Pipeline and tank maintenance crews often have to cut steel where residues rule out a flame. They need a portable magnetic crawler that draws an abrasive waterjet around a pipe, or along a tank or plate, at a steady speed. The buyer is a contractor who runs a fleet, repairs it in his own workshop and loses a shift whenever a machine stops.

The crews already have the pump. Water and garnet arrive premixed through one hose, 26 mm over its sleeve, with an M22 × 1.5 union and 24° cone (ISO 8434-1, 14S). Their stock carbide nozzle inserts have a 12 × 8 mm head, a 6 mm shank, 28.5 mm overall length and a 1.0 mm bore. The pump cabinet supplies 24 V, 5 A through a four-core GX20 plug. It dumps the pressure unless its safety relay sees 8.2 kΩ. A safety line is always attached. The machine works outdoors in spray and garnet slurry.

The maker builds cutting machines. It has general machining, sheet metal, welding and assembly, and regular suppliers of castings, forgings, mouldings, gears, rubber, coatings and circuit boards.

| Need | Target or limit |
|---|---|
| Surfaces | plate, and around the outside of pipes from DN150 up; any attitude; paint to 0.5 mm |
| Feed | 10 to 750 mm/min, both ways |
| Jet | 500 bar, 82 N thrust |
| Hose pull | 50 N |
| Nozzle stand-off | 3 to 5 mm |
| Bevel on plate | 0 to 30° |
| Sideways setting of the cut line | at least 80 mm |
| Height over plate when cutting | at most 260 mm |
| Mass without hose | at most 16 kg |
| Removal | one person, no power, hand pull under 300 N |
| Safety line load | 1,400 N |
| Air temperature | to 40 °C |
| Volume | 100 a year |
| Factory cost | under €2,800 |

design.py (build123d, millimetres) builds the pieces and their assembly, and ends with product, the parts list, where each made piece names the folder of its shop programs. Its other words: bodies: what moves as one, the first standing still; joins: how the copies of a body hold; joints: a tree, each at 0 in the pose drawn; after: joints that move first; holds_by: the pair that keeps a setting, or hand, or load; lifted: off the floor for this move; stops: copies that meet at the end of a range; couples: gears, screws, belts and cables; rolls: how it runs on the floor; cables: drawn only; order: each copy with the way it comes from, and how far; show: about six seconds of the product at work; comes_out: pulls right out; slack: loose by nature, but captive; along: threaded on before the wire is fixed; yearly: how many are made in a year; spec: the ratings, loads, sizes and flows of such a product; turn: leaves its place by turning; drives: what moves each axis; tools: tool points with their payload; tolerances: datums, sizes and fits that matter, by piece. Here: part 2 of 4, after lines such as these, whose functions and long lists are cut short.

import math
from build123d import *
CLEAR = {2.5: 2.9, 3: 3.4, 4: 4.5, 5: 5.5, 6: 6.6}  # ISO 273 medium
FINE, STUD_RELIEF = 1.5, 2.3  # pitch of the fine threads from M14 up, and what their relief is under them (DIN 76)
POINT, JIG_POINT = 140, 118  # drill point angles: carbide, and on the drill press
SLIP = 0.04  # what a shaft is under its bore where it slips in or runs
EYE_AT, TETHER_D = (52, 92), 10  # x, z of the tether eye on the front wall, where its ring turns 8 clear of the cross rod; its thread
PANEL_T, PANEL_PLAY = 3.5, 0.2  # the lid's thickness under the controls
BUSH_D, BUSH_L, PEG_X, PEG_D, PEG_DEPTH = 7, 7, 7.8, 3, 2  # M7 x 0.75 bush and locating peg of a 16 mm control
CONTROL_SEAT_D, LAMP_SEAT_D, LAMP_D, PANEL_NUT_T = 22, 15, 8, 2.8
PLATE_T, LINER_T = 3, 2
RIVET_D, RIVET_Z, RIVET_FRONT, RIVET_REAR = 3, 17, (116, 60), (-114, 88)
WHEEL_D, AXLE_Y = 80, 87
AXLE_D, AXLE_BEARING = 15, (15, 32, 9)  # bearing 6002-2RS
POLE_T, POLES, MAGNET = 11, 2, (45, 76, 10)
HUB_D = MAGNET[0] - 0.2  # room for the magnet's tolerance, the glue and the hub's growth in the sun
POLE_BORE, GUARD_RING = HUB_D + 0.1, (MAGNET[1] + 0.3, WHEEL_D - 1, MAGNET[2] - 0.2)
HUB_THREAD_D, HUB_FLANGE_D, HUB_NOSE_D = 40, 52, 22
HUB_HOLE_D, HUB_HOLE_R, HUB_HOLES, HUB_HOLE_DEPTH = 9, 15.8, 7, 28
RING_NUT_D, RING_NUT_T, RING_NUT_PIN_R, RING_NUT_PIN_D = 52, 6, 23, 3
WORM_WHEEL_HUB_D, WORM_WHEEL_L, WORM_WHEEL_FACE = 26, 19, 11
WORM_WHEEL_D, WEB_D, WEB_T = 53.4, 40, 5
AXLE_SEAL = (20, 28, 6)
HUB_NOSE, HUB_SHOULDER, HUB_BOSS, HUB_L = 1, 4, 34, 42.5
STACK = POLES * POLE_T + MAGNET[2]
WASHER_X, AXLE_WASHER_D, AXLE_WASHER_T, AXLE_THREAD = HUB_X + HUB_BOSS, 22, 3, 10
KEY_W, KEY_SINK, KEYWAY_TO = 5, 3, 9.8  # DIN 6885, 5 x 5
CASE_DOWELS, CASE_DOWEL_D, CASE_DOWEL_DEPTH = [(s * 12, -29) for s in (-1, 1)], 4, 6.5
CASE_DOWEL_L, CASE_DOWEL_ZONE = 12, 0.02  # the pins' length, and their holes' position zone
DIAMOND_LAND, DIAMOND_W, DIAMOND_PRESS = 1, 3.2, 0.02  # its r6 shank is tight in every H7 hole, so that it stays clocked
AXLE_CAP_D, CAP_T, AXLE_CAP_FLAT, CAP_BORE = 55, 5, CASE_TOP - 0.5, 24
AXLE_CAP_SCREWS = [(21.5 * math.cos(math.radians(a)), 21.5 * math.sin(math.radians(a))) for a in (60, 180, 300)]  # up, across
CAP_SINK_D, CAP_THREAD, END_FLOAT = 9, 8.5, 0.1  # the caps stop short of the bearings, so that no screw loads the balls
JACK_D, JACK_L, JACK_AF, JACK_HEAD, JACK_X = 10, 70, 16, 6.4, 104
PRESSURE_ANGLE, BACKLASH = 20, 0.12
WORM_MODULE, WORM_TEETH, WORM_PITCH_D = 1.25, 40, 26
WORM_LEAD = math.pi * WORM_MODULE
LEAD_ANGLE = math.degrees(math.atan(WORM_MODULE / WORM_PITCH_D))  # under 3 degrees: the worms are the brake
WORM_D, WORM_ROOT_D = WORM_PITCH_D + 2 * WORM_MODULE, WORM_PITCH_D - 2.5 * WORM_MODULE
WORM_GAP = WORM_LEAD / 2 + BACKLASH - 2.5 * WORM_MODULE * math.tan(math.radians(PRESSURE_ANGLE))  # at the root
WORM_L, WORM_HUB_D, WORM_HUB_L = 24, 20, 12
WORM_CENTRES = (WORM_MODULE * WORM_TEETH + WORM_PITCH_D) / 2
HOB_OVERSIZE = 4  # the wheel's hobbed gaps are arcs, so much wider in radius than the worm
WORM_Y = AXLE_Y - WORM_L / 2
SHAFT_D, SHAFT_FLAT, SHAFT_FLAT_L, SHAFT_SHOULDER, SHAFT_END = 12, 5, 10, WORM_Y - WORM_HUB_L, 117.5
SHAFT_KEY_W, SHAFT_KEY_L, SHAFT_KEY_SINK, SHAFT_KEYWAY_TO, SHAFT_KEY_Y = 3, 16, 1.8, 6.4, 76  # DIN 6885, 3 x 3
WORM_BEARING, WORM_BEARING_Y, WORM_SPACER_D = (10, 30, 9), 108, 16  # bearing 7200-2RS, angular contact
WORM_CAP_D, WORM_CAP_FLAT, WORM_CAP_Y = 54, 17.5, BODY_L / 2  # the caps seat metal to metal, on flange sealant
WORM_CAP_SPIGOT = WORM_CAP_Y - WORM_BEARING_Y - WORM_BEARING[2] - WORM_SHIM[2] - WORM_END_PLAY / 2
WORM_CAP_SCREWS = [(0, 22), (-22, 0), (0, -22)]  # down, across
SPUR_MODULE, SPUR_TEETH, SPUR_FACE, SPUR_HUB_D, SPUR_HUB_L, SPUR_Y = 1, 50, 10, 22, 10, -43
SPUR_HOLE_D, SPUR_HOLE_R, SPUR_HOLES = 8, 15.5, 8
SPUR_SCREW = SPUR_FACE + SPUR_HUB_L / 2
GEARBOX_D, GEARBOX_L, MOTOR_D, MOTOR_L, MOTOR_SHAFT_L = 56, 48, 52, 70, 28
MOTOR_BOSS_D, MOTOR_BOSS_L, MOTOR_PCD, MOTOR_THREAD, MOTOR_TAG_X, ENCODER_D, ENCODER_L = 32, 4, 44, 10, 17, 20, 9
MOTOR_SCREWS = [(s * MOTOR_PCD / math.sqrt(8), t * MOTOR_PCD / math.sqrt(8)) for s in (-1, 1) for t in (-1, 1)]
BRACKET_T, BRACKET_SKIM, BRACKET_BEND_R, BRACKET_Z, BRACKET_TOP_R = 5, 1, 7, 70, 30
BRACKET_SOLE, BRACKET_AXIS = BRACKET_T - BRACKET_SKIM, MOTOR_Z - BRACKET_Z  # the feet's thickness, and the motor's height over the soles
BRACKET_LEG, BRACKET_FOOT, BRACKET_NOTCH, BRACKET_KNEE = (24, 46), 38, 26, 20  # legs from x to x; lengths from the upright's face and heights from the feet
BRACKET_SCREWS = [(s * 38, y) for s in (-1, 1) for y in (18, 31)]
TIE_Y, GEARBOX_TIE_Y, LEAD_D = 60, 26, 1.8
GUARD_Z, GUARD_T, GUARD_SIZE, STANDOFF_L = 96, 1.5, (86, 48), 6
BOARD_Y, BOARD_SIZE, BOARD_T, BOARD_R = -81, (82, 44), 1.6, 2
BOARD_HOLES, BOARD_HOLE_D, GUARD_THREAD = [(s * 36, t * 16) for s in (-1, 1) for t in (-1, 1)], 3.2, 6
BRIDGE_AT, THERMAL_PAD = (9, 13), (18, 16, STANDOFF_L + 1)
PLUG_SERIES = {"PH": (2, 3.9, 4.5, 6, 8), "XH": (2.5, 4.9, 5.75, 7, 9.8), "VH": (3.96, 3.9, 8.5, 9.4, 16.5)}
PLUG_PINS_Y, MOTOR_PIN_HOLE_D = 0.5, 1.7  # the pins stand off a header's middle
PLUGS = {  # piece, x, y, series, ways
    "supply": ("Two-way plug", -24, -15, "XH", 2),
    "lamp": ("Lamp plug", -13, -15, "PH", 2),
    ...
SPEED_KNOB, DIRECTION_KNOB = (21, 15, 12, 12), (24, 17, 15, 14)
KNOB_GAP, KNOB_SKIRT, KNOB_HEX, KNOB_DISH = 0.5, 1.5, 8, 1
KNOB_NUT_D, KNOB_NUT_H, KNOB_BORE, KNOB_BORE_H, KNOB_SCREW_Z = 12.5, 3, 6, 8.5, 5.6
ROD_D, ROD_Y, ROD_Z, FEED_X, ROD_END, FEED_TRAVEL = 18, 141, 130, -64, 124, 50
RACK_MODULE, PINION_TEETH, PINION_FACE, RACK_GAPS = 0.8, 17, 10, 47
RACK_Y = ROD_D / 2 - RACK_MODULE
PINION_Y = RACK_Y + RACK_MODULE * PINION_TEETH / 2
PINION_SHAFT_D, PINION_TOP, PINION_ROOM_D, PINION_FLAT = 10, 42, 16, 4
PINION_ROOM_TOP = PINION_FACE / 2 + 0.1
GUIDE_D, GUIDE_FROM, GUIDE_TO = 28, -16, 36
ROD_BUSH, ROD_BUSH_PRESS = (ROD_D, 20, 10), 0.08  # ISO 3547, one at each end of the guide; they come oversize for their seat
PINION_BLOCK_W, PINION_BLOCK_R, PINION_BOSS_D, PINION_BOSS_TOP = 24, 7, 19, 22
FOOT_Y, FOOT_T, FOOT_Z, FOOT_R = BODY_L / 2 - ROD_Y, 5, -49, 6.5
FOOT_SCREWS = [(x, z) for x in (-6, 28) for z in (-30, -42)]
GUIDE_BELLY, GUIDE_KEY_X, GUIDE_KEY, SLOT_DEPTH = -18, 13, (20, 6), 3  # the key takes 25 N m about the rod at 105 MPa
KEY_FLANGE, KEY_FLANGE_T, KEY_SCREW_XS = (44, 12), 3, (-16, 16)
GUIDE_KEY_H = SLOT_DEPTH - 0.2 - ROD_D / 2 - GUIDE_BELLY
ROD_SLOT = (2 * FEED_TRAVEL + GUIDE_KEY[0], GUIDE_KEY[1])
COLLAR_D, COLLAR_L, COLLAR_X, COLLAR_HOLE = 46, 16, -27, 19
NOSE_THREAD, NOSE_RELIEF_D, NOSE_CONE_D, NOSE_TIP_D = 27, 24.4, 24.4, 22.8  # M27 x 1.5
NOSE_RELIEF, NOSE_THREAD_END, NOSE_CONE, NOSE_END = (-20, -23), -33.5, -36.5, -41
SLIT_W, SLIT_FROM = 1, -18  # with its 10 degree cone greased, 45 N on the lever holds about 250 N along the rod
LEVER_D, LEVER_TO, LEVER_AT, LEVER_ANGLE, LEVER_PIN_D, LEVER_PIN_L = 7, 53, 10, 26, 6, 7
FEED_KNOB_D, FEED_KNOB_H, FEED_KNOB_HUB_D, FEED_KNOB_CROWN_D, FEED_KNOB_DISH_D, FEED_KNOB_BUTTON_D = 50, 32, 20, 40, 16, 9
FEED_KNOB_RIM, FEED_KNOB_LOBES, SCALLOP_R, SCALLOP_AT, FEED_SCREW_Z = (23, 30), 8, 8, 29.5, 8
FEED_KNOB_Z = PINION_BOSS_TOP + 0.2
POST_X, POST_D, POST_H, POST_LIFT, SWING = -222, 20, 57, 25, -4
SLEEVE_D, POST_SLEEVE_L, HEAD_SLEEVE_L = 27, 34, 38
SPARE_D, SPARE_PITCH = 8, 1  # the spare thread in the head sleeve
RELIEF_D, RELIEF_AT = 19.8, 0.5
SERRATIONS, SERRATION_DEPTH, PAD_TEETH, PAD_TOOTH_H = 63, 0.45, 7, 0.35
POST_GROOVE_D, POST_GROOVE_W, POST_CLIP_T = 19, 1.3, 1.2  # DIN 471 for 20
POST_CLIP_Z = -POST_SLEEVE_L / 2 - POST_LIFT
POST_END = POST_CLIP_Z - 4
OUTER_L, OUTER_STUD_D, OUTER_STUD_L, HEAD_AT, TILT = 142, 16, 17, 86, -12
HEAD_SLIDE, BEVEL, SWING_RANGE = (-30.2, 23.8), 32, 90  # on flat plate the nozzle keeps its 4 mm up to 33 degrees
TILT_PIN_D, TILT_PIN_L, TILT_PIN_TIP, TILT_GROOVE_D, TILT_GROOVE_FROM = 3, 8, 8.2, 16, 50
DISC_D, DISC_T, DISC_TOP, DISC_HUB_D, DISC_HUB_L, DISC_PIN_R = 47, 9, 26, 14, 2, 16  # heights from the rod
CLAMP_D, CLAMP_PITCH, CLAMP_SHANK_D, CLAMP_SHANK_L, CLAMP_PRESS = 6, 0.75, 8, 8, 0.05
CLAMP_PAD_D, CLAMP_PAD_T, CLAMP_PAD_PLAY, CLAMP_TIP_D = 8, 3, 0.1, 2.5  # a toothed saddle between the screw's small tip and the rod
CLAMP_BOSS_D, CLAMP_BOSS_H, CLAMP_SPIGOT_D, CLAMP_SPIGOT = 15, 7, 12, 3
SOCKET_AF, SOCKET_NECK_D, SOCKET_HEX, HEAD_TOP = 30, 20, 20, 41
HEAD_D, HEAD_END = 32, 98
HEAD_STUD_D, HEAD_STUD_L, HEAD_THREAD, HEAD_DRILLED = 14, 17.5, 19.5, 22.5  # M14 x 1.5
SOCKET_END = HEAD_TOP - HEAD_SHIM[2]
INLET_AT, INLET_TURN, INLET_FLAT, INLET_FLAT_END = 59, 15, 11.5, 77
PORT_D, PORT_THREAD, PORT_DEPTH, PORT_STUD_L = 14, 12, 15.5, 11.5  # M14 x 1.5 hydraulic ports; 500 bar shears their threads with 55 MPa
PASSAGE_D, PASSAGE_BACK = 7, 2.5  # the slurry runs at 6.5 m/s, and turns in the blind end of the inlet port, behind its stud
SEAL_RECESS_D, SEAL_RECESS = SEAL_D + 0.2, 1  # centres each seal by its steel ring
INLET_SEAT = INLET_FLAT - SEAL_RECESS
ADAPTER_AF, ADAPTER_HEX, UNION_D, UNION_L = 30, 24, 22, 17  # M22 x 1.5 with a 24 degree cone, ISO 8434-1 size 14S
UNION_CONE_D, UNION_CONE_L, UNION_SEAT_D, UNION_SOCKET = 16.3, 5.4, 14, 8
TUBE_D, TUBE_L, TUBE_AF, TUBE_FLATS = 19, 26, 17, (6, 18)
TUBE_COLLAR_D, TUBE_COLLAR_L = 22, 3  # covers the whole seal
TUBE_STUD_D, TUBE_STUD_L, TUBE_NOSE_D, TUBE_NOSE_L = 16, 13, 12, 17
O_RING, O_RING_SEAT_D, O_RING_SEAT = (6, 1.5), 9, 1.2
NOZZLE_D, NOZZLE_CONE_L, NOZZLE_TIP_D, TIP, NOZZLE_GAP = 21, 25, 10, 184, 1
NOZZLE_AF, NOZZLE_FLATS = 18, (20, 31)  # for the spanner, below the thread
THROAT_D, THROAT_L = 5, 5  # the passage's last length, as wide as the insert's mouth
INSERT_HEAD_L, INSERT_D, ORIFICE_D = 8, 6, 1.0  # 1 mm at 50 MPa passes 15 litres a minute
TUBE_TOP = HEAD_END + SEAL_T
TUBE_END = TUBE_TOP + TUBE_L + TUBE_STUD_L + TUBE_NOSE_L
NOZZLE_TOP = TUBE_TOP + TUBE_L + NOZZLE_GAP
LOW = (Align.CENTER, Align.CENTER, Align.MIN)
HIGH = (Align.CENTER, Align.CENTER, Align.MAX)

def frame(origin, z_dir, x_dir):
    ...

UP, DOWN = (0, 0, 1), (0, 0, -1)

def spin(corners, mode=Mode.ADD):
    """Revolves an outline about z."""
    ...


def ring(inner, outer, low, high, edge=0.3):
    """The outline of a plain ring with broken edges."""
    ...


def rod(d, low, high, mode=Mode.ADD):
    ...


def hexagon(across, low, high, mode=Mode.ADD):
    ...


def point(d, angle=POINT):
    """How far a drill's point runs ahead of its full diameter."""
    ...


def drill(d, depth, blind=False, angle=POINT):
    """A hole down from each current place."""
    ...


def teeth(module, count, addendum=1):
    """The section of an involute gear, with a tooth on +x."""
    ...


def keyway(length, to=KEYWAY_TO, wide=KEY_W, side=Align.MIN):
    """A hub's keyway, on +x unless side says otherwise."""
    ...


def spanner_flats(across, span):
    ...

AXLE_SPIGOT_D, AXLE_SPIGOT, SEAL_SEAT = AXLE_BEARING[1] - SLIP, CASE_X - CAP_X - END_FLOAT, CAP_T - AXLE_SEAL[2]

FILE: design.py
AXLE_CAP = [(CAP_BORE, -AXLE_SPIGOT), (AXLE_SPIGOT_D, -AXLE_SPIGOT, 0.4), (AXLE_SPIGOT_D, 0), (AXLE_CAP_D, 0), (AXLE_CAP_D, CAP_T, 0.4), (AXLE_SEAL[1], CAP_T, 0.5), (AXLE_SEAL[1], SEAL_SEAT), (CAP_BORE, SEAL_SEAT)]


def make_axle_cap():
    with BuildPart() as cap:
        spin(AXLE_CAP)
        split(bisect_by=Plane.YZ.offset(AXLE_CAP_FLAT), keep=Keep.BOTTOM)
        with Locations([(x, y, CAP_T) for x, y in AXLE_CAP_SCREWS]):
            CounterSinkHole(CLEAR[4] / 2, CAP_SINK_D / 2, CAP_T, 90)
    return cap.part


HUB_THREAD_FROM, HUB_RECESS_D = HUB_SHOULDER + STACK - 3, AXLE_WASHER_D + 1
WHEEL_HUB = [(AXLE_D, 0, 0.5), (HUB_NOSE_D, 0), (HUB_NOSE_D, HUB_NOSE), (HUB_FLANGE_D, HUB_NOSE, 0.4), (HUB_FLANGE_D, HUB_SHOULDER), (HUB_D, HUB_SHOULDER), (HUB_D, HUB_THREAD_FROM, 0.8), (HUB_THREAD_D, HUB_THREAD_FROM), (HUB_THREAD_D, HUB_L, 1), (HUB_RECESS_D, HUB_L, 0.5), (HUB_RECESS_D, HUB_BOSS), (AXLE_D, HUB_BOSS)]


def make_wheel_hub():
    with BuildPart() as hub:
        spin(WHEEL_HUB)
        keyway(HUB_L)
        with Locations(frame((0, 0, HUB_NOSE), DOWN, (1, 0, 0))), PolarLocations(HUB_HOLE_R, HUB_HOLES, 180):
            drill(HUB_HOLE_D, HUB_HOLE_DEPTH, blind=True)
    return hub.part


POLE = ring(POLE_BORE, WHEEL_D, 0, POLE_T, 0.5)


def make_pole_disc():
    """The tread is knurled, and its crests are ground."""
    with BuildPart() as pole:
        spin(POLE)
    return pole.part


MAGNET_GUARD = ring(*GUARD_RING[:2], 0, GUARD_RING[2], 0.2)


def make_magnet_guard():
    """It covers the magnet's brittle rim, and fills the slot between the poles to 0.5 under the tread."""
    with BuildPart() as guard:
        spin(MAGNET_GUARD)
    return guard.part


RING_NUT = [(HUB_THREAD_D, 0), (RING_NUT_D, 0, 0.4), (RING_NUT_D, RING_NUT_T, 0.4), (HUB_THREAD_D, RING_NUT_T)]


def make_ring_nut():
    with BuildPart() as nut:
        spin(RING_NUT)
        with Locations((0, 0, RING_NUT_T)), PolarLocations(RING_NUT_PIN_R, 2):
            drill(RING_NUT_PIN_D, RING_NUT_T)  # for a pin spanner
    return nut.part


# ---- Drive
SHAFT_SEAT_D = WORM_BEARING[0] + 0.01  # m5
SHAFT_HALF = [(SHAFT_D - SLIP, SHAFT_SHOULDER), (SHAFT_SEAT_D, SHAFT_SHOULDER), (SHAFT_SEAT_D, SHAFT_END, 0.5), (0, SHAFT_END)]
WORM_SHAFT = [(d, -z, *edge) for d, z, *edge in SHAFT_HALF[::-1]] + SHAFT_HALF


def make_worm_shaft():
    with BuildPart() as shaft:
        spin(WORM_SHAFT)
        with Locations((SHAFT_FLAT + SHAFT_D / 2, 0, SPUR_Y + SPUR_SCREW)):
            Box(SHAFT_D, SHAFT_D, SHAFT_FLAT_L, mode=Mode.SUBTRACT)
        with BuildSketch(Plane.YZ.offset(WORM_BEARING[0] / 2 - SHAFT_KEY_SINK)):
            with GridLocations(0, 2 * SHAFT_KEY_Y, 1, 2):
                SlotOverall(SHAFT_KEY_L, SHAFT_KEY_W, rotation=90)
        extrude(amount=SHAFT_KEY_SINK + 1, mode=Mode.SUBTRACT)
    return shaft.part


WORM_SPACER_L = WORM_BEARING_Y - WORM_Y - WORM_L
WORM_SPACER = ring(WORM_BEARING[0] + 0.1, WORM_SPACER_D, 0, WORM_SPACER_L)


def make_worm_spacer():
    """It holds a worm against the shaft's shoulder, and leads its thrust to the bearing."""
    with BuildPart() as spacer:
        spin(WORM_SPACER)
    return spacer.part


SPUR_D, SPUR_L = SPUR_MODULE * (SPUR_TEETH + 2), SPUR_FACE + SPUR_HUB_L
SPUR_GEAR = [(SHAFT_D, 0, 0.5), (SPUR_D, 0), (SPUR_D, SPUR_FACE), (SPUR_HUB_D, SPUR_FACE), (SPUR_HUB_D, SPUR_L, 0.5), (SHAFT_D, SPUR_L, 0.5)]


def make_spur_gear():
    with BuildPart() as gear:
        extrude(teeth(SPUR_MODULE, SPUR_TEETH), SPUR_FACE, dir=UP)
        rod(SHAFT_D + 2, 0, SPUR_FACE, Mode.SUBTRACT)
        spin([SPUR_GEAR[0], (SPUR_HUB_D, 0), *SPUR_GEAR[-2:]])
        with Locations((0, 0, SPUR_FACE)), PolarLocations(SPUR_HOLE_R, SPUR_HOLES):
            drill(SPUR_HOLE_D, SPUR_FACE)
        with Locations(frame((SPUR_HUB_D / 2, 0, SPUR_SCREW), (1, 0, 0), UP)):
            drill(5, SPUR_HUB_D / 2)
    return gear.part


WORM_SPIGOT_D = WORM_BEARING[1] - SLIP
WORM_CAP = [(0, 0), (CAP_BORE, 0), (CAP_BORE, -WORM_CAP_SPIGOT), (WORM_SPIGOT_D, -WORM_CAP_SPIGOT, 0.4), (WORM_SPIGOT_D, 0), (WORM_CAP_D, 0), (WORM_CAP_D, CAP_T, 0.6), (0, CAP_T)]


def make_worm_cap():
    with BuildPart() as cap:
        spin(WORM_CAP)
        split(bisect_by=Plane.YZ.offset(WORM_CAP_FLAT), keep=Keep.BOTTOM)
        with Locations([(x, y, CAP_T) for x, y in WORM_CAP_SCREWS]):
            drill(CLEAR[4], CAP_T)
    return cap.part


def bracket_upright(low, pilot=MOTOR_BOSS_D):
    """The motor bracket's upright, seen from the gear's side, down to the height low; the soles are 0."""
    axis = BRACKET_AXIS
    with BuildSketch() as upright:
        with BuildLine():
            for s in (-1, 1):
                Polyline((s * BRACKET_TOP_R, axis), (s * BRACKET_LEG[1], BRACKET_KNEE), (s * BRACKET_LEG[1], low), (s * BRACKET_LEG[0], low), (s * BRACKET_LEG[0], BRACKET_KNEE))
            ThreePointArc((-BRACKET_TOP_R, axis), (0, axis + BRACKET_TOP_R), (BRACKET_TOP_R, axis))
            ThreePointArc((-BRACKET_LEG[0], BRACKET_KNEE), (0, BRACKET_NOTCH), (BRACKET_LEG[0], BRACKET_KNEE))
        make_face()
        with Locations((0, axis)):
            Circle(pilot / 2, mode=Mode.SUBTRACT)
            with Locations(MOTOR_SCREWS):
                Circle(CLEAR[5] / 2, mode=Mode.SUBTRACT)
    return upright.sketch


def make_motor_bracket():
    """The motor's face is y = 0, the feet stand on z = 0."""
    outer = BRACKET_BEND_R + BRACKET_T
    with BuildPart() as bracket:
        extrude(Plane.XZ * bracket_upright(outer - BRACKET_SKIM), BRACKET_T, dir=(0, -1, 0))
        with BuildSketch(Plane.YZ.offset(BRACKET_LEG[0]), Plane.YZ.offset(-BRACKET_LEG[1])):
            with Locations((BRACKET_BEND_R, outer - BRACKET_SKIM)):
                Circle(outer)
                Circle(BRACKET_BEND_R, mode=Mode.SUBTRACT)
                Rectangle(outer, outer, align=Align.MAX, mode=Mode.INTERSECT)
            with Locations((BRACKET_BEND_R, -BRACKET_SKIM)):
                Rectangle(BRACKET_FOOT - BRACKET_BEND_R, BRACKET_T, align=Align.MIN)
        extrude(amount=BRACKET_LEG[1] - BRACKET_LEG[0])
        split(bisect_by=Plane.XY)  # the milled soles
        with Locations([(x, y, BRACKET_SOLE) for x, y in BRACKET_SCREWS]):
            drill(CLEAR[5], BRACKET_SOLE)
    return bracket.part


# ---- Electrics
def make_grease_guard():
    with BuildPart() as guard:
        with BuildSketch():
            RectangleRounded(*GUARD_SIZE, 3)
            with Locations(BOARD_HOLES):
                Circle(CLEAR[3] / 2, mode=Mode.SUBTRACT)
        extrude(amount=GUARD_T)
    return guard.part


def make_speed_board():
    with BuildPart() as board:
        with BuildSketch():
            RectangleRounded(*BOARD_SIZE, BOARD_R)
            with Locations(BOARD_HOLES):
                Circle(BOARD_HOLE_D / 2, mode=Mode.SUBTRACT)
            _, x, y, series, ways = PLUGS["motor"]
            with Locations((x, y + PLUG_PINS_Y)), GridLocations(PLUG_SERIES[series][0], 0, ways, 1):
                Circle(MOTOR_PIN_HOLE_D / 2, mode=Mode.SUBTRACT)
        extrude(amount=BOARD_T)
    return board.part


def knob_outline(skirt, across, crown, high):
    corners = across / math.cos(math.pi / 6) + 0.4
    return [(0, KNOB_BORE_H), (KNOB_BORE, KNOB_BORE_H), (KNOB_BORE, KNOB_NUT_H), (KNOB_NUT_D, KNOB_NUT_H), (KNOB_NUT_D, 0), (skirt, 0), (skirt, KNOB_SKIRT, 0.4), (corners, KNOB_SKIRT), (corners, KNOB_HEX), (crown, KNOB_HEX), (crown, high, 0.6), (crown - 4, high), (crown - 4, high - KNOB_DISH), (0, high - KNOB_DISH)]


def control_knob(skirt, across, crown, high):
    with BuildPart() as knob:
        spin(knob_outline(skirt, across, crown, high))
        with BuildSketch(Plane.XY.offset(KNOB_SKIRT)):
            Circle(skirt)
            RegularPolygon(across / 2, 6, major_radius=False, mode=Mode.SUBTRACT)
        extrude(amount=KNOB_HEX - KNOB_SKIRT, mode=Mode.SUBTRACT)
        with Locations(frame((0, across / 2, KNOB_SCREW_Z), (0, 1, 0), UP)):
            drill(3, across / 2)
    return knob.part


def make_speed_knob():
    return control_knob(*SPEED_KNOB)


def make_direction_knob():
    return control_knob(*DIRECTION_KNOB)


# ---- Cross feed
NOSE = [(0, -GUIDE_FROM), (GUIDE_D, -GUIDE_FROM), (GUIDE_D, -NOSE_RELIEF[0]), (NOSE_RELIEF_D, -NOSE_RELIEF[0]), (NOSE_RELIEF_D, -NOSE_RELIEF[1]), (NOSE_THREAD, -NOSE_RELIEF[1]), (NOSE_THREAD, -NOSE_THREAD_END, 1), (NOSE_CONE_D, -NOSE_THREAD_END), (NOSE_CONE_D, -NOSE_CONE), (NOSE_TIP_D, -NOSE_END), (0, -NOSE_END)]


def guide_section():
    """The slide bracket's guide and foot, across the rod."""
    with BuildSketch() as section:
        Circle(GUIDE_D / 2)
        Polygon((0, 0), (FOOT_Y, 0), (FOOT_Y, FOOT_Z), (FOOT_Y + FOOT_T, FOOT_Z), (FOOT_Y + FOOT_T, GUIDE_BELLY), (GUIDE_D / 2, GUIDE_BELLY), (GUIDE_D / 2, 0), align=None)
        fillet([v for v in section.vertices() if FOOT_Z + 1 < v.Y < -1 or FOOT_Y + 1 < v.X < -1 < v.Y], FOOT_R)
    return section.sketch


def make_slide_bracket():
    """About the cross rod, which is x; the pinion stands at x = 0."""
    with BuildPart() as nose:
        spin(NOSE)
        with Locations((0, 0, -SLIT_FROM)):
            Box(SLIT_W, 2 * GUIDE_D, GUIDE_D, align=LOW, mode=Mode.SUBTRACT)
            Box(2 * GUIDE_D, SLIT_W, GUIDE_D, align=LOW, mode=Mode.SUBTRACT)
    with BuildPart() as bracket:
        extrude(Plane.YZ.offset(GUIDE_FROM) * guide_section(), GUIDE_TO - GUIDE_FROM, dir=(1, 0, 0))
        with BuildSketch(Plane.XY.offset(GUIDE_BELLY)) as block:
            Rectangle(PINION_BLOCK_W, PINION_Y + PINION_BLOCK_W / 2, align=(Align.CENTER, Align.MIN))
            fillet(block.vertices().group_by(Axis.Y)[-1], PINION_BLOCK_R)
        extrude(amount=GUIDE_D / 2 - GUIDE_BELLY)
        with Locations(frame((0, 0, 0), (-1, 0, 0), UP)):
            add(nose.part)
        with Locations((0, PINION_Y)):
            rod(PINION_BOSS_D, 0, PINION_BOSS_TOP)
            rod(PINION_SHAFT_D, 0, PINION_BOSS_TOP, Mode.SUBTRACT)
            rod(PINION_ROOM_D, GUIDE_BELLY, PINION_ROOM_TOP, Mode.SUBTRACT)
        with Locations(frame((GUIDE_TO, 0, 0), (1, 0, 0), UP)):
            drill(ROD_D, GUIDE_TO - NOSE_END)
            drill(ROD_BUSH[1], GUIDE_TO - GUIDE_FROM)
            Cone(ROD_BUSH[1] / 2 - 0.5, ROD_BUSH[1] / 2 + 0.5, 1, align=HIGH, mode=Mode.SUBTRACT)
        with BuildSketch(Plane.XY.offset(GUIDE_BELLY)):
            with Locations((GUIDE_KEY_X, 0)):
                SlotOverall(*GUIDE_KEY)
        extrude(amount=-GUIDE_BELLY, mode=Mode.SUBTRACT)
        with Locations([frame((GUIDE_KEY_X + x, 0, GUIDE_BELLY), DOWN, (1, 0, 0)) for x in KEY_SCREW_XS]):
            drill(4, -GUIDE_BELLY)
        with Locations([frame((x, FOOT_Y + FOOT_T, z), (0, 1, 0), UP) for x, z in FOOT_SCREWS]):
            drill(CLEAR[6], FOOT_T)
    return bracket.part


TONGUE = [size - SLIP for size in GUIDE_KEY]


def make_guide_key():
    """Its tongue keeps the cross rod from turning, and ends its travel."""
    with BuildPart() as key:
        with BuildSketch():
            SlotOverall(*KEY_FLANGE)
        extrude(amount=-KEY_FLANGE_T)
        with BuildSketch():
            SlotOverall(*TONGUE)
        extrude(amount=GUIDE_KEY_H)
        with Locations([frame((x, 0, -KEY_FLANGE_T), DOWN, (1, 0, 0)) for x in KEY_SCREW_XS]):
            CounterSinkHole(CLEAR[4] / 2, CAP_SINK_D / 2, KEY_FLANGE_T, 90)
    return key.part


COLLAR_THREAD_L, COLLAR_CONE, COLLAR_CONE_END = COLLAR_X - NOSE_THREAD_END, COLLAR_X - NOSE_CONE, COLLAR_X - NOSE_END + 0.75
COLLAR_CONE_D = NOSE_CONE_D - (NOSE_CONE_D - NOSE_TIP_D) * (COLLAR_CONE_END - COLLAR_CONE) / (NOSE_CONE - NOSE_END)
LOCK_COLLAR = [(NOSE_THREAD, 0), (COLLAR_D, 0, 1), (COLLAR_D, COLLAR_L, 1), (COLLAR_HOLE, COLLAR_L), (COLLAR_HOLE, COLLAR_CONE_END), (COLLAR_CONE_D, COLLAR_CONE_END), (NOSE_CONE_D, COLLAR_CONE), (NOSE_THREAD + 0.4, COLLAR_CONE), (NOSE_THREAD + 0.4, COLLAR_THREAD_L), (NOSE_THREAD, COLLAR_THREAD_L)]


def make_lock_collar():
    """Its cone closes the bracket's slit nose on the rod."""
    with BuildPart() as collar:
        spin(LOCK_COLLAR)
        with Locations(frame((COLLAR_D / 2, 0, LEVER_AT), (1, 0, 0), UP)):
            drill(LEVER_PIN_D, LEVER_PIN_L + 0.3)
            drill(LEVER_PIN_D - 0.2, LEVER_PIN_L + 0.9, blind=True)
    return collar.part


LEVER_L = LEVER_TO - COLLAR_D / 2
LOCK_LEVER = [(0, -LEVER_PIN_L), (LEVER_PIN_D - SLIP, -LEVER_PIN_L, 0.4), (LEVER_PIN_D - SLIP, 0), (LEVER_D, 0), (LEVER_D, LEVER_L, 0.8), (0, LEVER_L)]


def make_lock_lever():
    with BuildPart() as lever:
        spin(LOCK_LEVER)
    return lever.part


PINION_D, PINION_JOURNAL = RACK_MODULE * (PINION_TEETH + 2), PINION_SHAFT_D - SLIP
FEED_PINION = [(0, -PINION_FACE / 2), (PINION_D, -PINION_FACE / 2), (PINION_D, PINION_FACE / 2), (PINION_JOURNAL, PINION_FACE / 2), (PINION_JOURNAL, PINION_TOP, 0.6), (0, PINION_TOP)]


def make_feed_pinion():
    with BuildPart() as pinion:
        extrude(Pos(0, 0, -PINION_FACE / 2) * teeth(RACK_MODULE, PINION_TEETH), PINION_FACE, dir=UP)
        spin([(0, 0), (PINION_JOURNAL, 0), *FEED_PINION[-2:]])
        with Locations((-PINION_FLAT - PINION_SHAFT_D / 2, 0, FEED_KNOB_Z + FEED_SCREW_Z)):
            Box(PINION_SHAFT_D, PINION_SHAFT_D, SHAFT_FLAT_L, mode=Mode.SUBTRACT)
    return pinion.part


FEED_KNOB_BORE = PINION_TOP - FEED_KNOB_Z + 1
FEED_KNOB = [(0, FEED_KNOB_BORE + 1 + point(PINION_SHAFT_D - 0.2)), (PINION_SHAFT_D - 0.2, FEED_KNOB_BORE + 1), (PINION_SHAFT_D - 0.2, FEED_KNOB_BORE), (PINION_SHAFT_D, FEED_KNOB_BORE), (PINION_SHAFT_D, 0, 0.4), (FEED_KNOB_HUB_D, 0, 0.5), (FEED_KNOB_HUB_D, 13), (FEED_KNOB_CROWN_D - 8, FEED_KNOB_RIM[0] - 2), (FEED_KNOB_D, FEED_KNOB_RIM[0]), (FEED_KNOB_D, FEED_KNOB_RIM[1], 1.5), (FEED_KNOB_CROWN_D, FEED_KNOB_RIM[1]), (FEED_KNOB_CROWN_D, FEED_KNOB_H, 1), (FEED_KNOB_DISH_D, FEED_KNOB_H), (FEED_KNOB_DISH_D, FEED_KNOB_H - KNOB_DISH), (0, FEED_KNOB_H - KNOB_DISH)]


def make_feed_knob():
    with BuildPart() as knob:
        spin(FEED_KNOB)
        rod(FEED_KNOB_BUTTON_D, FEED_KNOB_H - KNOB_DISH, FEED_KNOB_H)
        with PolarLocations(SCALLOP_AT, FEED_KNOB_LOBES):
            rod(2 * SCALLOP_R, 0, FEED_KNOB_H, Mode.SUBTRACT)
        with Locations(frame((-FEED_KNOB_HUB_D / 2, 0, FEED_SCREW_Z), (-1, 0, 0), UP)):
            drill(5, FEED_KNOB_HUB_D / 2)
    return knob.part


SADDLE_X = POST_X - FEED_X
CROSS_ROD = [(0, SADDLE_X + SLEEVE_D / 3), (ROD_D - SLIP, SADDLE_X + SLEEVE_D / 3), (ROD_D - SLIP, ROD_END, 1), (0, ROD_END)]
RACK_PITCH = math.pi * RACK_MODULE

def make_cross_rod():
    """Along z, with the rack on +y and the keyway on +x."""
    lean = math.tan(math.radians(PRESSURE_ANGLE))
    half = lambda y: RACK_PITCH / 4 + BACKLASH / 2 + (y - RACK_Y) * lean
    root, top = RACK_Y - 1.25 * RACK_MODULE, ROD_D / 2
    with BuildPart() as bar:
        spin(CROSS_ROD)
        with BuildSketch(Plane.YZ):
            with GridLocations(0, RACK_PITCH, 1, RACK_GAPS):
                Polygon((root, -half(root)), (top, -half(top)), (top, half(top)), (root, half(root)), align=None)
        extrude(amount=ROD_D / 2, both=True, mode=Mode.SUBTRACT)
        with BuildSketch(Plane.YZ.offset(ROD_D / 2 - SLOT_DEPTH)):
            with Locations((0, GUIDE_KEY_X)):
                SlotOverall(*ROD_SLOT, rotation=90)
        extrude(amount=SLOT_DEPTH, mode=Mode.SUBTRACT)
        with Locations(frame((ROD_D / 2, 0, SADDLE_X), (1, 0, 0), UP)):
            drill(SLEEVE_D, ROD_D)
    return bar.part


# ---- Post, outer rod and head
BOSS_SEAT = frame((-SLEEVE_D / 2, 0, 0), (-1, 0, 0), UP)
POST_SLEEVE = ring(POST_D, SLEEVE_D, -POST_SLEEVE_L / 2, POST_SLEEVE_L / 2, 0.5)
HEAD_SLEEVE = ring(POST_D, SLEEVE_D, -HEAD_SLEEVE_L / 2, HEAD_SLEEVE_L / 2, 0.5)


def make_post_sleeve():
    with BuildPart() as sleeve:
        spin(POST_SLEEVE)
        with Locations((RELIEF_AT, 0, POST_SLEEVE_L / 2)):
            drill(RELIEF_D, POST_SLEEVE_L)
        with Locations(BOSS_SEAT):
            drill(CLAMP_SPIGOT_D, SLEEVE_D / 2)
    return sleeve.part


def make_head_sleeve():
    with BuildPart() as sleeve:
        spin(HEAD_SLEEVE)
        with Locations((RELIEF_AT, 0, HEAD_SLEEVE_L / 2)):
            drill(RELIEF_D, HEAD_SLEEVE_L)
        with Locations(BOSS_SEAT):
            drill(CLAMP_SPIGOT_D, SLEEVE_D / 2)
        with Locations(frame((0, SLEEVE_D / 2, 0), (0, 1, 0), UP)):
            drill(SPARE_D, SLEEVE_D / 2)
        with Locations(frame((SLEEVE_D / 2, 0, 0), (1, 0, 0), UP)):
            drill(TILT_PIN_D, SLEEVE_D / 2)
    return sleeve.part


PAD_ROOM_D = CLAMP_PAD_D + CLAMP_PAD_PLAY
CLAMP_BOSS = [(CLAMP_D, 0), (PAD_ROOM_D, 0), (PAD_ROOM_D, -CLAMP_SPIGOT), (CLAMP_SPIGOT_D - SLIP, -CLAMP_SPIGOT, 0.3), (CLAMP_SPIGOT_D - SLIP, 0), (CLAMP_BOSS_D, 0), (CLAMP_BOSS_D, CLAMP_BOSS_H, 0.5), (CLAMP_D, CLAMP_BOSS_H)]


def make_clamp_boss():
    with BuildPart() as boss:
        spin(CLAMP_BOSS)
    return boss.part


BAR_D = POST_D - SLIP
POST_GROOVE = POST_CLIP_Z - POST_GROOVE_W
POST_BAR = [(0, POST_END), (BAR_D, POST_END, 1), (BAR_D, POST_GROOVE), (POST_GROOVE_D, POST_GROOVE), (POST_GROOVE_D, POST_CLIP_Z), (BAR_D, POST_CLIP_Z), (BAR_D, POST_H + POST_D), (0, POST_H + POST_D)]
OUTER_RELIEF_D, OUTER_RELIEF = OUTER_STUD_D - 3, 4
OUTER_BAR = [(0, -POST_D), (BAR_D, -POST_D), (BAR_D, OUTER_L, 0.5), (OUTER_RELIEF_D, OUTER_L), (OUTER_RELIEF_D, OUTER_L + OUTER_RELIEF), (OUTER_STUD_D, OUTER_L + OUTER_RELIEF), (OUTER_STUD_D, OUTER_L + OUTER_STUD_L, 1.3), (0, OUTER_L + OUTER_STUD_L)]


def make_post():
    """Like every knurl, its serration is left plain here, and the pad stands on the crests."""
    with BuildPart() as post:
        spin(POST_BAR)
        split(bisect_by=Plane(origin=(0, 0, POST_H), z_dir=(1, 0, -1)))  # the mitre
    return post.part


def make_outer_rod():
    with BuildPart() as bar:
        spin(OUTER_BAR)
        split(bisect_by=Plane(origin=(0, 0, 0), z_dir=(-1, 0, 1)))  # the mitre
        lean, half = math.radians(BEVEL), (TILT_PIN_D + SLIP) / 2
        wall = [(t * math.cos(lean) - half * math.sin(lean), t * math.sin(lean) + half * math.cos(lean)) for t in (0, 2 * POST_D)]
        with BuildSketch(Plane.XY.offset(TILT_GROOVE_FROM)):
            Circle(POST_D)
            Circle(TILT_GROOVE_D / 2, mode=Mode.SUBTRACT)
            Polygon(*[(x, -y) for x, y in wall], *wall[::-1], align=None, mode=Mode.INTERSECT)
        extrude(amount=OUTER_L + 1 - TILT_GROOVE_FROM, mode=Mode.SUBTRACT)
    return bar.part


DISC_Z, CLAMP_RELIEF_D, CLAMP_RELIEF = DISC_TOP - DISC_T, CLAMP_D - 1.2, 2
CLAMP_SHOULDER = DISC_Z - DISC_HUB_L
CLAMP_TOP, KNOB_HOLE_D = CLAMP_SHOULDER + CLAMP_SHANK_L, CLAMP_SHANK_D - CLAMP_PRESS
CLAMP_KNOB = [(0, CLAMP_TOP), (KNOB_HOLE_D, CLAMP_TOP), (KNOB_HOLE_D, CLAMP_SHOULDER), (DISC_HUB_D, CLAMP_SHOULDER), (DISC_HUB_D, DISC_Z), (DISC_D, DISC_Z, 1), (DISC_D, DISC_TOP, 1), (3, DISC_TOP), (0, DISC_TOP - 1.5)]
CLAMP_SCREW = [(0, CLAMP_PAD_T), (CLAMP_D, CLAMP_PAD_T, (CLAMP_D - CLAMP_TIP_D) / 2), (CLAMP_D, CLAMP_SHOULDER - CLAMP_RELIEF), (CLAMP_RELIEF_D, CLAMP_SHOULDER - CLAMP_RELIEF), (CLAMP_RELIEF_D, CLAMP_SHOULDER), (CLAMP_SHANK_D, CLAMP_SHOULDER), (CLAMP_SHANK_D, CLAMP_TOP, 0.6), (0, CLAMP_TOP)]
CLAMP_PAD = [(0, -1), (CLAMP_PAD_D, -1), (CLAMP_PAD_D, CLAMP_PAD_T, 0.3), (0, CLAMP_PAD_T)]
PAD_ROOT_R, PAD_GROOVE_ANGLES = POST_D / 2 + PAD_TOOTH_H, [math.tau * (k - PAD_TEETH / 2) / SERRATIONS for k in range(PAD_TEETH + 1)]
PAD_GROOVES = [(PAD_ROOT_R * math.sin(a), PAD_ROOT_R * math.cos(a) - POST_D / 2) for a in PAD_GROOVE_ANGLES]  # x, z of their roots


def make_clamp_knob():
    """The rim is finely knurled."""
    with BuildPart() as knob:
        spin(CLAMP_KNOB)
        with Locations((0, 0, DISC_TOP)), PolarLocations(DISC_PIN_R, 2, 90):
            drill(RING_NUT_PIN_D, DISC_T)  # for a pin spanner
    return knob.part


def make_clamp_screw():
    """Its knurled shank is pressed into the knob."""
    with BuildPart() as screw:
        spin(CLAMP_SCREW)
    return screw.part


def make_clamp_pad():
    """The rod lies along y, and touches it at z = 0."""
    with BuildPart() as pad:
        spin(CLAMP_PAD)
        with Locations(frame((0, CLAMP_PAD_D, -POST_D / 2), (0, 1, 0), (1, 0, 0))):
            drill(POST_D, 2 * CLAMP_PAD_D)
        with BuildSketch(Plane.XZ):
            with Locations(PAD_GROOVES):
                Polygon((0, 0), (-1, -1), (1, -1), align=None)
        extrude(amount=CLAMP_PAD_D, both=True, mode=Mode.SUBTRACT)
    return pad.part


def across_corners(across):
    return across / math.cos(math.pi / 6) + 0.2


def stud(d, root, tip):
    """A fine-threaded stud with its relief, from the shoulder at root to its tip."""
    relief = root + math.copysign(2 * FINE, tip - root)
    return [(d - STUD_RELIEF, root), (d - STUD_RELIEF, relief), (d, relief), (d, tip, 1)]


def port(d, mouth, way, threaded=PORT_THREAD, drilled=PORT_DEPTH):
    """A blind fine thread from its mouth inward, way = -1 or 1 along z, as far as the drill's full diameter."""
    return [(d, mouth), (d, mouth + way * threaded), (d - FINE, mouth + way * threaded), (d - FINE, mouth + way * drilled)]


SOCKET_NECK = SLEEVE_D / 4
HEAD_SOCKET = [(0, SOCKET_NECK), (SOCKET_NECK_D, SOCKET_NECK), (SOCKET_NECK_D, SOCKET_HEX), (SOCKET_AF - 1, SOCKET_HEX), (across_corners(SOCKET_AF), SOCKET_HEX + 1.7), (across_corners(SOCKET_AF), SOCKET_END - 1.7), (SOCKET_AF - 1, SOCKET_END), *port(HEAD_STUD_D, SOCKET_END, -1, HEAD_THREAD, HEAD_DRILLED), (0, SOCKET_END - HEAD_DRILLED - point(HEAD_STUD_D - FINE))]


def make_head_socket():
    with BuildPart() as socket:
        spin(HEAD_SOCKET)
        hexagon(SOCKET_AF, 0, SOCKET_END, Mode.INTERSECT)
        with Locations(frame((0, SOCKET_NECK_D / 2, 0), (0, 1, 0), UP)):
            drill(SLEEVE_D, SOCKET_NECK_D)
        with Locations((0, 0, SOCKET_END)):
            drill(TILT_PIN_D, SOCKET_END)  # the tilt pin goes in through the stud's bore
    return socket.part


HEAD_FACE = HEAD_END + SEAL_RECESS
HEAD_BODY = [(0, HEAD_TOP - HEAD_STUD_L), *stud(HEAD_STUD_D, HEAD_TOP, HEAD_TOP - HEAD_STUD_L)[::-1], (HEAD_D, HEAD_TOP, 1), (HEAD_D, HEAD_FACE, 2), (SEAL_RECESS_D, HEAD_FACE), (SEAL_RECESS_D, HEAD_END), *port(PORT_D, HEAD_END, -1), (0, HEAD_END - PORT_DEPTH)]


def make_head_body():
    with BuildPart() as body:
        spin(HEAD_BODY)
        with Locations((INLET_FLAT + HEAD_D / 2, 0, INLET_FLAT_END)):
            Box(HEAD_D, HEAD_D, INLET_FLAT_END, align=HIGH, mode=Mode.SUBTRACT)
        with Locations(frame((INLET_SEAT, 0, INLET_AT), (1, 0, 0), UP)):
            rod(SEAL_RECESS_D, 0, SEAL_RECESS, Mode.SUBTRACT)
            drill(PORT_D, PORT_THREAD)
            drill(PORT_D - FINE, PORT_DEPTH, blind=True)
        with Locations((-PASSAGE_BACK, 0, HEAD_END - PORT_DEPTH)):
            drill(PASSAGE_D, HEAD_END - PORT_DEPTH - INLET_AT, blind=True, angle=JIG_POINT)
    return body.part


ADAPTER_END = ADAPTER_HEX + UNION_L
INLET_ADAPTER = [(PASSAGE_D, -PORT_STUD_L), *stud(PORT_D, 0, -PORT_STUD_L)[::-1], (ADAPTER_AF - 1, 0), (across_corners(ADAPTER_AF), 1.7), (across_corners(ADAPTER_AF), ADAPTER_HEX - 1.7), (ADAPTER_AF - 1, ADAPTER_HEX), *stud(UNION_D, ADAPTER_HEX, ADAPTER_END), (UNION_CONE_D, ADAPTER_END), (UNION_SEAT_D, ADAPTER_END - UNION_CONE_L), (UNION_SEAT_D, ADAPTER_END - UNION_SOCKET), (PASSAGE_D, ADAPTER_END - UNION_SOCKET - point(UNION_SEAT_D - PASSAGE_D))]


def make_inlet_adapter():
    with BuildPart() as adapter:
        spin(INLET_ADAPTER)
        hexagon(ADAPTER_AF, -PORT_STUD_L, ADAPTER_END, Mode.INTERSECT)
    return adapter.part


TUBE_NOSE, TUBE_TIP = TUBE_L + TUBE_STUD_L, TUBE_END - TUBE_TOP
TUBE_MOUTH = 1.5  # the cone that gathers the stream
NOZZLE_TUBE = [(PASSAGE_D, -PORT_STUD_L, TUBE_MOUTH), *stud(PORT_D, 0, -PORT_STUD_L)[::-1], (TUBE_COLLAR_D, 0), (TUBE_COLLAR_D, TUBE_COLLAR_L, 0.5), (TUBE_D, TUBE_COLLAR_L), (TUBE_D, TUBE_L, 0.5), *stud(TUBE_STUD_D, TUBE_L, TUBE_NOSE), (TUBE_NOSE_D - 0.1, TUBE_NOSE), (TUBE_NOSE_D - 0.1, TUBE_TIP, 0.3), (O_RING_SEAT_D, TUBE_TIP), (O_RING_SEAT_D, TUBE_TIP - O_RING_SEAT)]
NOZZLE_TUBE += [(THROAT_D, TUBE_TIP - O_RING_SEAT), (THROAT_D, TUBE_TIP - THROAT_L + point(PASSAGE_D - THROAT_D)), (PASSAGE_D, TUBE_TIP - THROAT_L)]


def make_nozzle_tube():
    with BuildPart() as tube:
        spin(NOZZLE_TUBE)
        spanner_flats(TUBE_AF, TUBE_FLATS)
    return tube.part


NOZZLE_L, INSERT_SEAT, NOZZLE_THREAD = TIP - NOZZLE_TOP, TUBE_END + INSERT_HEAD_L - NOZZLE_TOP, TUBE_STUD_L + 1
NOZZLE_CAP = [(TUBE_STUD_D, 0), (NOZZLE_D, 0, 0.6), (NOZZLE_D, NOZZLE_L - NOZZLE_CONE_L), (NOZZLE_TIP_D, NOZZLE_L, 0.6), (INSERT_D, NOZZLE_L), (INSERT_D, INSERT_SEAT), (TUBE_NOSE_D, INSERT_SEAT), (TUBE_NOSE_D, NOZZLE_THREAD + 3 + point(TUBE_STUD_D - FINE - TUBE_NOSE_D)), (TUBE_STUD_D - FINE, NOZZLE_THREAD + 3), (TUBE_STUD_D - FINE, NOZZLE_THREAD), (TUBE_STUD_D, NOZZLE_THREAD)]


def make_nozzle_cap():
    with BuildPart() as cap:
        spin(NOZZLE_CAP)
        spanner_flats(NOZZLE_AF, NOZZLE_FLATS)
    return cap.part


# ---- Bought parts
KEY_SIZE = {2.5: 1.5, 3: 2.5, 4: 3, 5: 4, 6: 5}  # hexagon sockets
HEAD_SIZE = {4: 7, 5: 8.5, 6: 10}


def make_cap_screw(d, length):
    with BuildPart() as screw:
        spin([(0, -length), (d, -length, 0.1 * d), (d, 0), (HEAD_SIZE[d], 0), (HEAD_SIZE[d], d, 0.1 * d), (0, d)])
        hexagon(KEY_SIZE[d], 0.45 * d, d, Mode.SUBTRACT)
    return screw.part


def make_sunk_screw(d, length):
    with BuildPart() as screw:
        spin([(0, -length), (d, -length, 0.1 * d), (d, -0.62 * d), (2.24 * d, 0), (0, 0)])
        hexagon(0.625 * d, -0.44 * d, 0, Mode.SUBTRACT)
    return screw.part


def make_button_screw(d, length):
    with BuildPart() as screw:
        spin([(0, -length), (d, -length, 0.1 * d), (d, 0), (1.9 * d, 0), (1.9 * d, 0.55 * d), (0, 0.55 * d)])
        fillet(screw.edges().group_by(Axis.Z)[-1], 0.45 * d)
        hexagon(0.63 * d, 0.15 * d, d, Mode.SUBTRACT)
    return screw.part


def make_set_screw(d, length):
    with BuildPart() as screw:
        spin([(0, -length), (d, -length, 0.12 * d), (d, 0), (0, 0)])
        hexagon(d / 2, -0.4 * length, 0, Mode.SUBTRACT)
    return screw.part


def make_jack_screw():
    corners = across_corners(JACK_AF)
    with BuildPart() as screw:
        spin([(0, -JACK_L), (JACK_D, -JACK_L, 0.6), (JACK_D, 0), (JACK_AF, 0), (corners, 1), (corners, JACK_HEAD - 1), (JACK_AF, JACK_HEAD), (0, JACK_HEAD)])
        hexagon(JACK_AF, -JACK_L, JACK_HEAD, Mode.INTERSECT)
    return screw.part


def make_dome_nut():
    with BuildPart() as nut:
        spin([(0, 0), (24, 0), (28, 1.6), (28, 11.2), (24, 12.8), (0, 12.8)])
        hexagon(24, 0, 13, Mode.INTERSECT)
        rod(22.8, 12.8, 20.6)
        with Locations((0, 0, 20.6)):
            Sphere(11.4, arc_size1=0, align=LOW)
        rod(OUTER_STUD_D, 0, 19.2, Mode.SUBTRACT)
    return nut.part


def make_dowel(d, length):
    with BuildPart() as dowel:
        spin([(0, 0), (d, 0, 0.1 * d), (d, length, 0.1 * d), (0, length)])
    return dowel.part


def make_diamond_pin():
    """Its lower half is the round shank; the upper half keeps two lands, on +y and -y."""
    r, half, shank = CASE_DOWEL_D / 2, CASE_DOWEL_L / 2, CASE_DOWEL_D + DIAMOND_PRESS
    with BuildPart() as pin:
        spin([(0, 0), (shank, 0, 0.4), (shank, half), (CASE_DOWEL_D, half), (CASE_DOWEL_D, CASE_DOWEL_L, 0.4), (0, CASE_DOWEL_L)])
        with BuildSketch(Plane.XY.offset(half)):
            Circle(CASE_DOWEL_D)
            Polygon((DIAMOND_W / 2, 0), (DIAMOND_LAND / 2, r), (-DIAMOND_LAND / 2, r), (-DIAMOND_W / 2, 0), (-DIAMOND_LAND / 2, -r), (DIAMOND_LAND / 2, -r), align=None, mode=Mode.SUBTRACT)
        extrude(amount=half, mode=Mode.SUBTRACT)
    return pin.part


def make_nut(d, across, high):
    with BuildPart() as nut:
        spin([(d, 0), (across, 0), (across_corners(across), 0.1 * d), (across_corners(across), high - 0.1 * d), (across, high), (d, high)])
        hexagon(across, 0, high, Mode.INTERSECT)
    return nut.part


def make_worm():
    """Right-handed, one start; the groove crosses +x at the middle of the length, and the keyway lies on -x."""
    bore, depth = WORM_BEARING[0] + SLIP, (WORM_D - WORM_ROOT_D) / 2 + 0.2
    flare = depth * math.tan(math.radians(PRESSURE_ANGLE))
    with BuildPart() as groove:
        with BuildLine():
            Helix(WORM_LEAD, WORM_LEAD, WORM_ROOT_D / 2)
        with BuildSketch(Plane.XZ):
            with Locations((WORM_ROOT_D / 2, 0)):
                Polygon((0, -WORM_GAP / 2), (depth, -WORM_GAP / 2 - flare), (depth, WORM_GAP / 2 + flare), (0, WORM_GAP / 2), align=None)
        sweep(is_frenet=True)
    with BuildPart() as worm:
        spin([(bore, -WORM_HUB_L, 0.3), (WORM_HUB_D, -WORM_HUB_L, 0.5), (WORM_HUB_D, 0, 0.6), (WORM_D, 0), (WORM_D, WORM_L), (bore, WORM_L, 0.3)])
        for turn in range(-4, 4):
            with Locations((0, 0, WORM_L / 2 + turn * WORM_LEAD)):
                add(groove.part, mode=Mode.SUBTRACT)
        keyway(WORM_L, SHAFT_KEYWAY_TO, SHAFT_KEY_W, Align.MAX)
    return worm.part


def make_worm_wheel():
    """Its throat wraps the worm, so that the flanks meet along lines: 15 N m press them with 140 MPa, and the peak on one wheel with 270; the bronze bears 425."""
    worm_axis, reach = Axis((WORM_CENTRES + HOB_OVERSIZE, 0, 0), (0, 1, 0)), WORM_MODULE * (WORM_TEETH / 2 + 1.3)
    side = [(AXLE_D, WORM_WHEEL_L / 2, 0.5), (WORM_WHEEL_HUB_D, WORM_WHEEL_L / 2, 0.5), (WORM_WHEEL_HUB_D, WEB_T / 2), (WEB_D, WEB_T / 2), (WEB_D, WORM_WHEEL_FACE / 2), (WORM_WHEEL_D, WORM_WHEEL_FACE / 2, 0.8)]
    with BuildSketch() as gap:
        Circle(reach)
        Polygon((0, 0), *[(2 * reach, s * 2 * reach * math.tan(math.pi / WORM_TEETH)) for s in (-1, 1)], align=None, mode=Mode.INTERSECT)
        add(teeth(WORM_MODULE, WORM_TEETH, 1.4), rotation=180 / WORM_TEETH, mode=Mode.SUBTRACT)
    with BuildPart() as hob:
        revolve(gap.sketch.rotate(worm_axis, -35), worm_axis, 70)
    with BuildPart() as wheel:
        spin(side + [(d, -z, *edge) for d, z, *edge in side[::-1]])
        Torus(WORM_CENTRES, WORM_PITCH_D / 2 - WORM_MODULE, mode=Mode.SUBTRACT)
        with PolarLocations(0, WORM_TEETH, 180 / WORM_TEETH):
            add(hob.part, rotation=(-LEAD_ANGLE, 0, 0), mode=Mode.SUBTRACT)
        keyway(WORM_WHEEL_L)
    return wheel.part


def make_rivet():
    grip, head, high = PLATE_T + LINER_T, 2.6, 1.8
    with BuildPart() as rivet:
        with BuildSketch(Plane.XZ):
            with BuildLine():
                Polyline((head, 0), (RIVET_D / 2, 0), (RIVET_D / 2, -grip), (head, -grip))
                TangentArc((0, high), (head, 0), tangent=(1, 0))
                TangentArc((0, -grip - high), (head, -grip), tangent=(1, 0))
                Line((0, high), (0, -grip - high))
            make_face()
        revolve(axis=Axis.Z)
    return rivet.part


def make_key(length, wide=KEY_W):
    with BuildPart() as key:
        with BuildSketch():
            SlotOverall(length, wide)
        extrude(amount=wide)
        chamfer(key.edges().filter_by(Plane.XY), 0.06 * wide)
    return key.part


def make_circlip(groove, thick, wide, lug):
    inner = groove / 2
    with BuildPart() as clip:
        with BuildSketch():
            with Locations((0, 0.2 * wide)):
                Circle(inner + 0.8 * wide)
            with Locations((0, -0.6 * inner)):
                Rectangle(2.8 * lug, inner + lug, align=(Align.CENTER, Align.MAX))
            Circle(inner + lug, mode=Mode.INTERSECT)
            Circle(inner, mode=Mode.SUBTRACT)
            Rectangle(0.9 * lug, inner + 2 * lug, align=(Align.CENTER, Align.MAX), mode=Mode.SUBTRACT)
            with PolarLocations(inner + lug / 2, 2, start_angle=251, angular_range=76):
                Circle(lug / 4.2, mode=Mode.SUBTRACT)
        extrude(amount=thick)
    return clip.part


def make_inner_ring(bore, outside, width):
    with BuildPart() as inner:
        spin(ring(bore, bore + 0.32 * (outside - bore), 0, width))
    return inner.part


def make_outer_ring(bore, outside, width):
    # Its balls and seals are one body with it
    gap, land = bore + 0.32 * (outside - bore) + 0.1, outside - 0.32 * (outside - bore)
    with BuildPart() as outer:
        spin([(gap, 0.3), (land, 0.3), (land, 0), (outside, 0, 0.3), (outside, width, 0.3), (land, width), (land, width - 0.3), (gap, width - 0.3)])
    return outer.part


def make_angular_rings(bore, outside, width):
    # The balls bear on the inner ring's high shoulder; they and the seals are one body with the outer ring
    race, shoulder, land = (bore + k * (outside - bore) for k in (0.3, 0.45, 0.7))
    with BuildPart() as inner:
        spin([(bore, 0), (shoulder, 0), (shoulder, 2), (race, 3.5), (race, width), (bore, width)])
    with BuildPart() as outer:
        spin([(shoulder + 0.1, 0.3), (land, 0.3), (land, 0), (outside, 0, 0.3), (outside, width, 0.3), (land, width), (land, width - 0.3), (race + 0.1, width - 0.3), (race + 0.1, 3.5), (shoulder + 0.1, 2)])
    return inner.part, outer.part


def make_lip_seal():
    d, outside, wide = AXLE_SEAL
    with BuildPart() as seal:
        spin([(d + 1.6, 0), (outside, 0, 0.3), (outside, wide, 0.3), (outside - 2, wide), (outside - 2, 1.6), (d + 3, 1.6), (d + 4, 5.5), (d + 2, 5.5), (d, 4.3), (d + 1.6, 1.6)])
    return seal.part


def make_flat_ring(inner, outer, thick):
    with BuildPart() as flat:
        spin(ring(inner, outer, 0, thick, 0.1))
    return flat.part


def make_o_ring():
    with BuildPart() as seal:
        Torus(sum(O_RING) / 2, O_RING[1] / 2)
    return seal.part


def make_eye_bolt():
    """A swivel eye: its ring turns on the screw, and is one body with it here."""
    with BuildPart() as bolt:
        spin([(0, -15), (TETHER_D, -15, 1), (TETHER_D, 0), (22, 0), (22, 9, 1), (0, 9)])
        with Locations(Location((0, 0, 26), (90, 0, 0))):
            Torus(16.5, 4.5)
    return bolt.part


def make_standoff():
    with BuildPart() as standoff:
        hexagon(5.5, 0, STANDOFF_L)
        rod(3, -6, 0)
        rod(3, 1.5, STANDOFF_L, Mode.SUBTRACT)
    return standoff.part


def make_thermal_pad():
    with BuildPart() as pad:
        Box(*THERMAL_PAD, align=LOW)
    return pad.part


def make_gear_motor():
    """The face is z = 0, the shaft points along +z, and the encoder is on the other end."""
    end = -GEARBOX_L - MOTOR_L
    with BuildPart() as motor:
        spin([(0, end - ENCODER_L), (ENCODER_D, end - ENCODER_L, 0.8), (ENCODER_D, end), (MOTOR_D, end, 1.5), (MOTOR_D, -GEARBOX_L), (GEARBOX_D, -GEARBOX_L, 0.5), (GEARBOX_D, 0, 0.5), (MOTOR_BOSS_D - SLIP, 0), (MOTOR_BOSS_D - SLIP, MOTOR_BOSS_L, 0.4), (SHAFT_D + 0.1, MOTOR_BOSS_L), (SHAFT_D + 0.1, -10), (0, -10)])
        with Locations(MOTOR_SCREWS):
            drill(5, MOTOR_THREAD)
        with Locations([(s * MOTOR_TAG_X, 0, end) for s in (-1, 1)]):
            Box(0.5, 4.8, 5, align=HIGH)
    return motor.part


def make_motor_shaft():
    with BuildPart() as shaft:
        spin([(0, -10), (SHAFT_D - 0.02, -10), (SHAFT_D - 0.02, MOTOR_SHAFT_L, 0.5), (0, MOTOR_SHAFT_L)])
        with Locations((SHAFT_FLAT + SHAFT_D / 2, 0, MOTOR_BOSS_L + 2)):
            Box(SHAFT_D, SHAFT_D, MOTOR_SHAFT_L, align=LOW, mode=Mode.SUBTRACT)
    return shaft.part


def make_cable_tie(d):
    """Round the motor or its gear head, and the three leads, which lie on +x."""
    with BuildPart() as tie:
        for grow, mode in ((1.2, Mode.ADD), (0, Mode.SUBTRACT)):
            with BuildSketch():
                Circle(d / 2 + grow)
                with Locations((d / 2, 0)):
                    RectangleRounded(2 * (LEAD_D + 0.5 + grow), 3 * LEAD_D + 1.6 + 2 * grow, 0.8 + grow)
            extrude(amount=3.6, mode=mode)
        with Locations((-d / 2 - 0.6, 0, 1.8)):
            Box(4, 6, 6, align=(Align.MAX, Align.CENTER, Align.CENTER))
    return tie.part


CONTROL_DEPTH, LUG_PITCH, LUG_L = 9, 4, 4


def make_control_body():
    """A 16 mm potentiometer or rotary switch; the panel's back is z = 0."""
    with BuildPart() as body:
        spin([(0, -CONTROL_DEPTH), (16.5, -CONTROL_DEPTH, 0.6), (16.5, 0), (BUSH_D, 0), (BUSH_D, BUSH_L), (KNOB_BORE + 0.1, BUSH_L), (KNOB_BORE + 0.1, -2), (0, -2)])
        with Locations((PEG_X, 0, 0.25)):
            Box(0.9, 2.4, 2.5)
        with Locations((0, 0, -CONTROL_DEPTH)), GridLocations(LUG_PITCH, 0, 3, 1):
            Box(2, 0.5, LUG_L, align=HIGH)
    return body.part


def make_control_shaft():
    top = PANEL_T + KNOB_GAP + KNOB_BORE_H
    with BuildPart() as shaft:
        spin([(0, -2), (KNOB_BORE - SLIP, -2), (KNOB_BORE - SLIP, top, 0.3), (0, top)])
        with Locations((0, 1.5 + KNOB_BORE / 2, BUSH_L + 0.5)):
            Box(KNOB_BORE, KNOB_BORE, top, align=LOW, mode=Mode.SUBTRACT)
    return shaft.part


def make_panel_nut(d, across):
    with BuildPart() as nut:
        hexagon(across, 0, PANEL_NUT_T)
        rod(d, 0, PANEL_NUT_T, Mode.SUBTRACT)
    return nut.part


LAMP_BARREL = 14
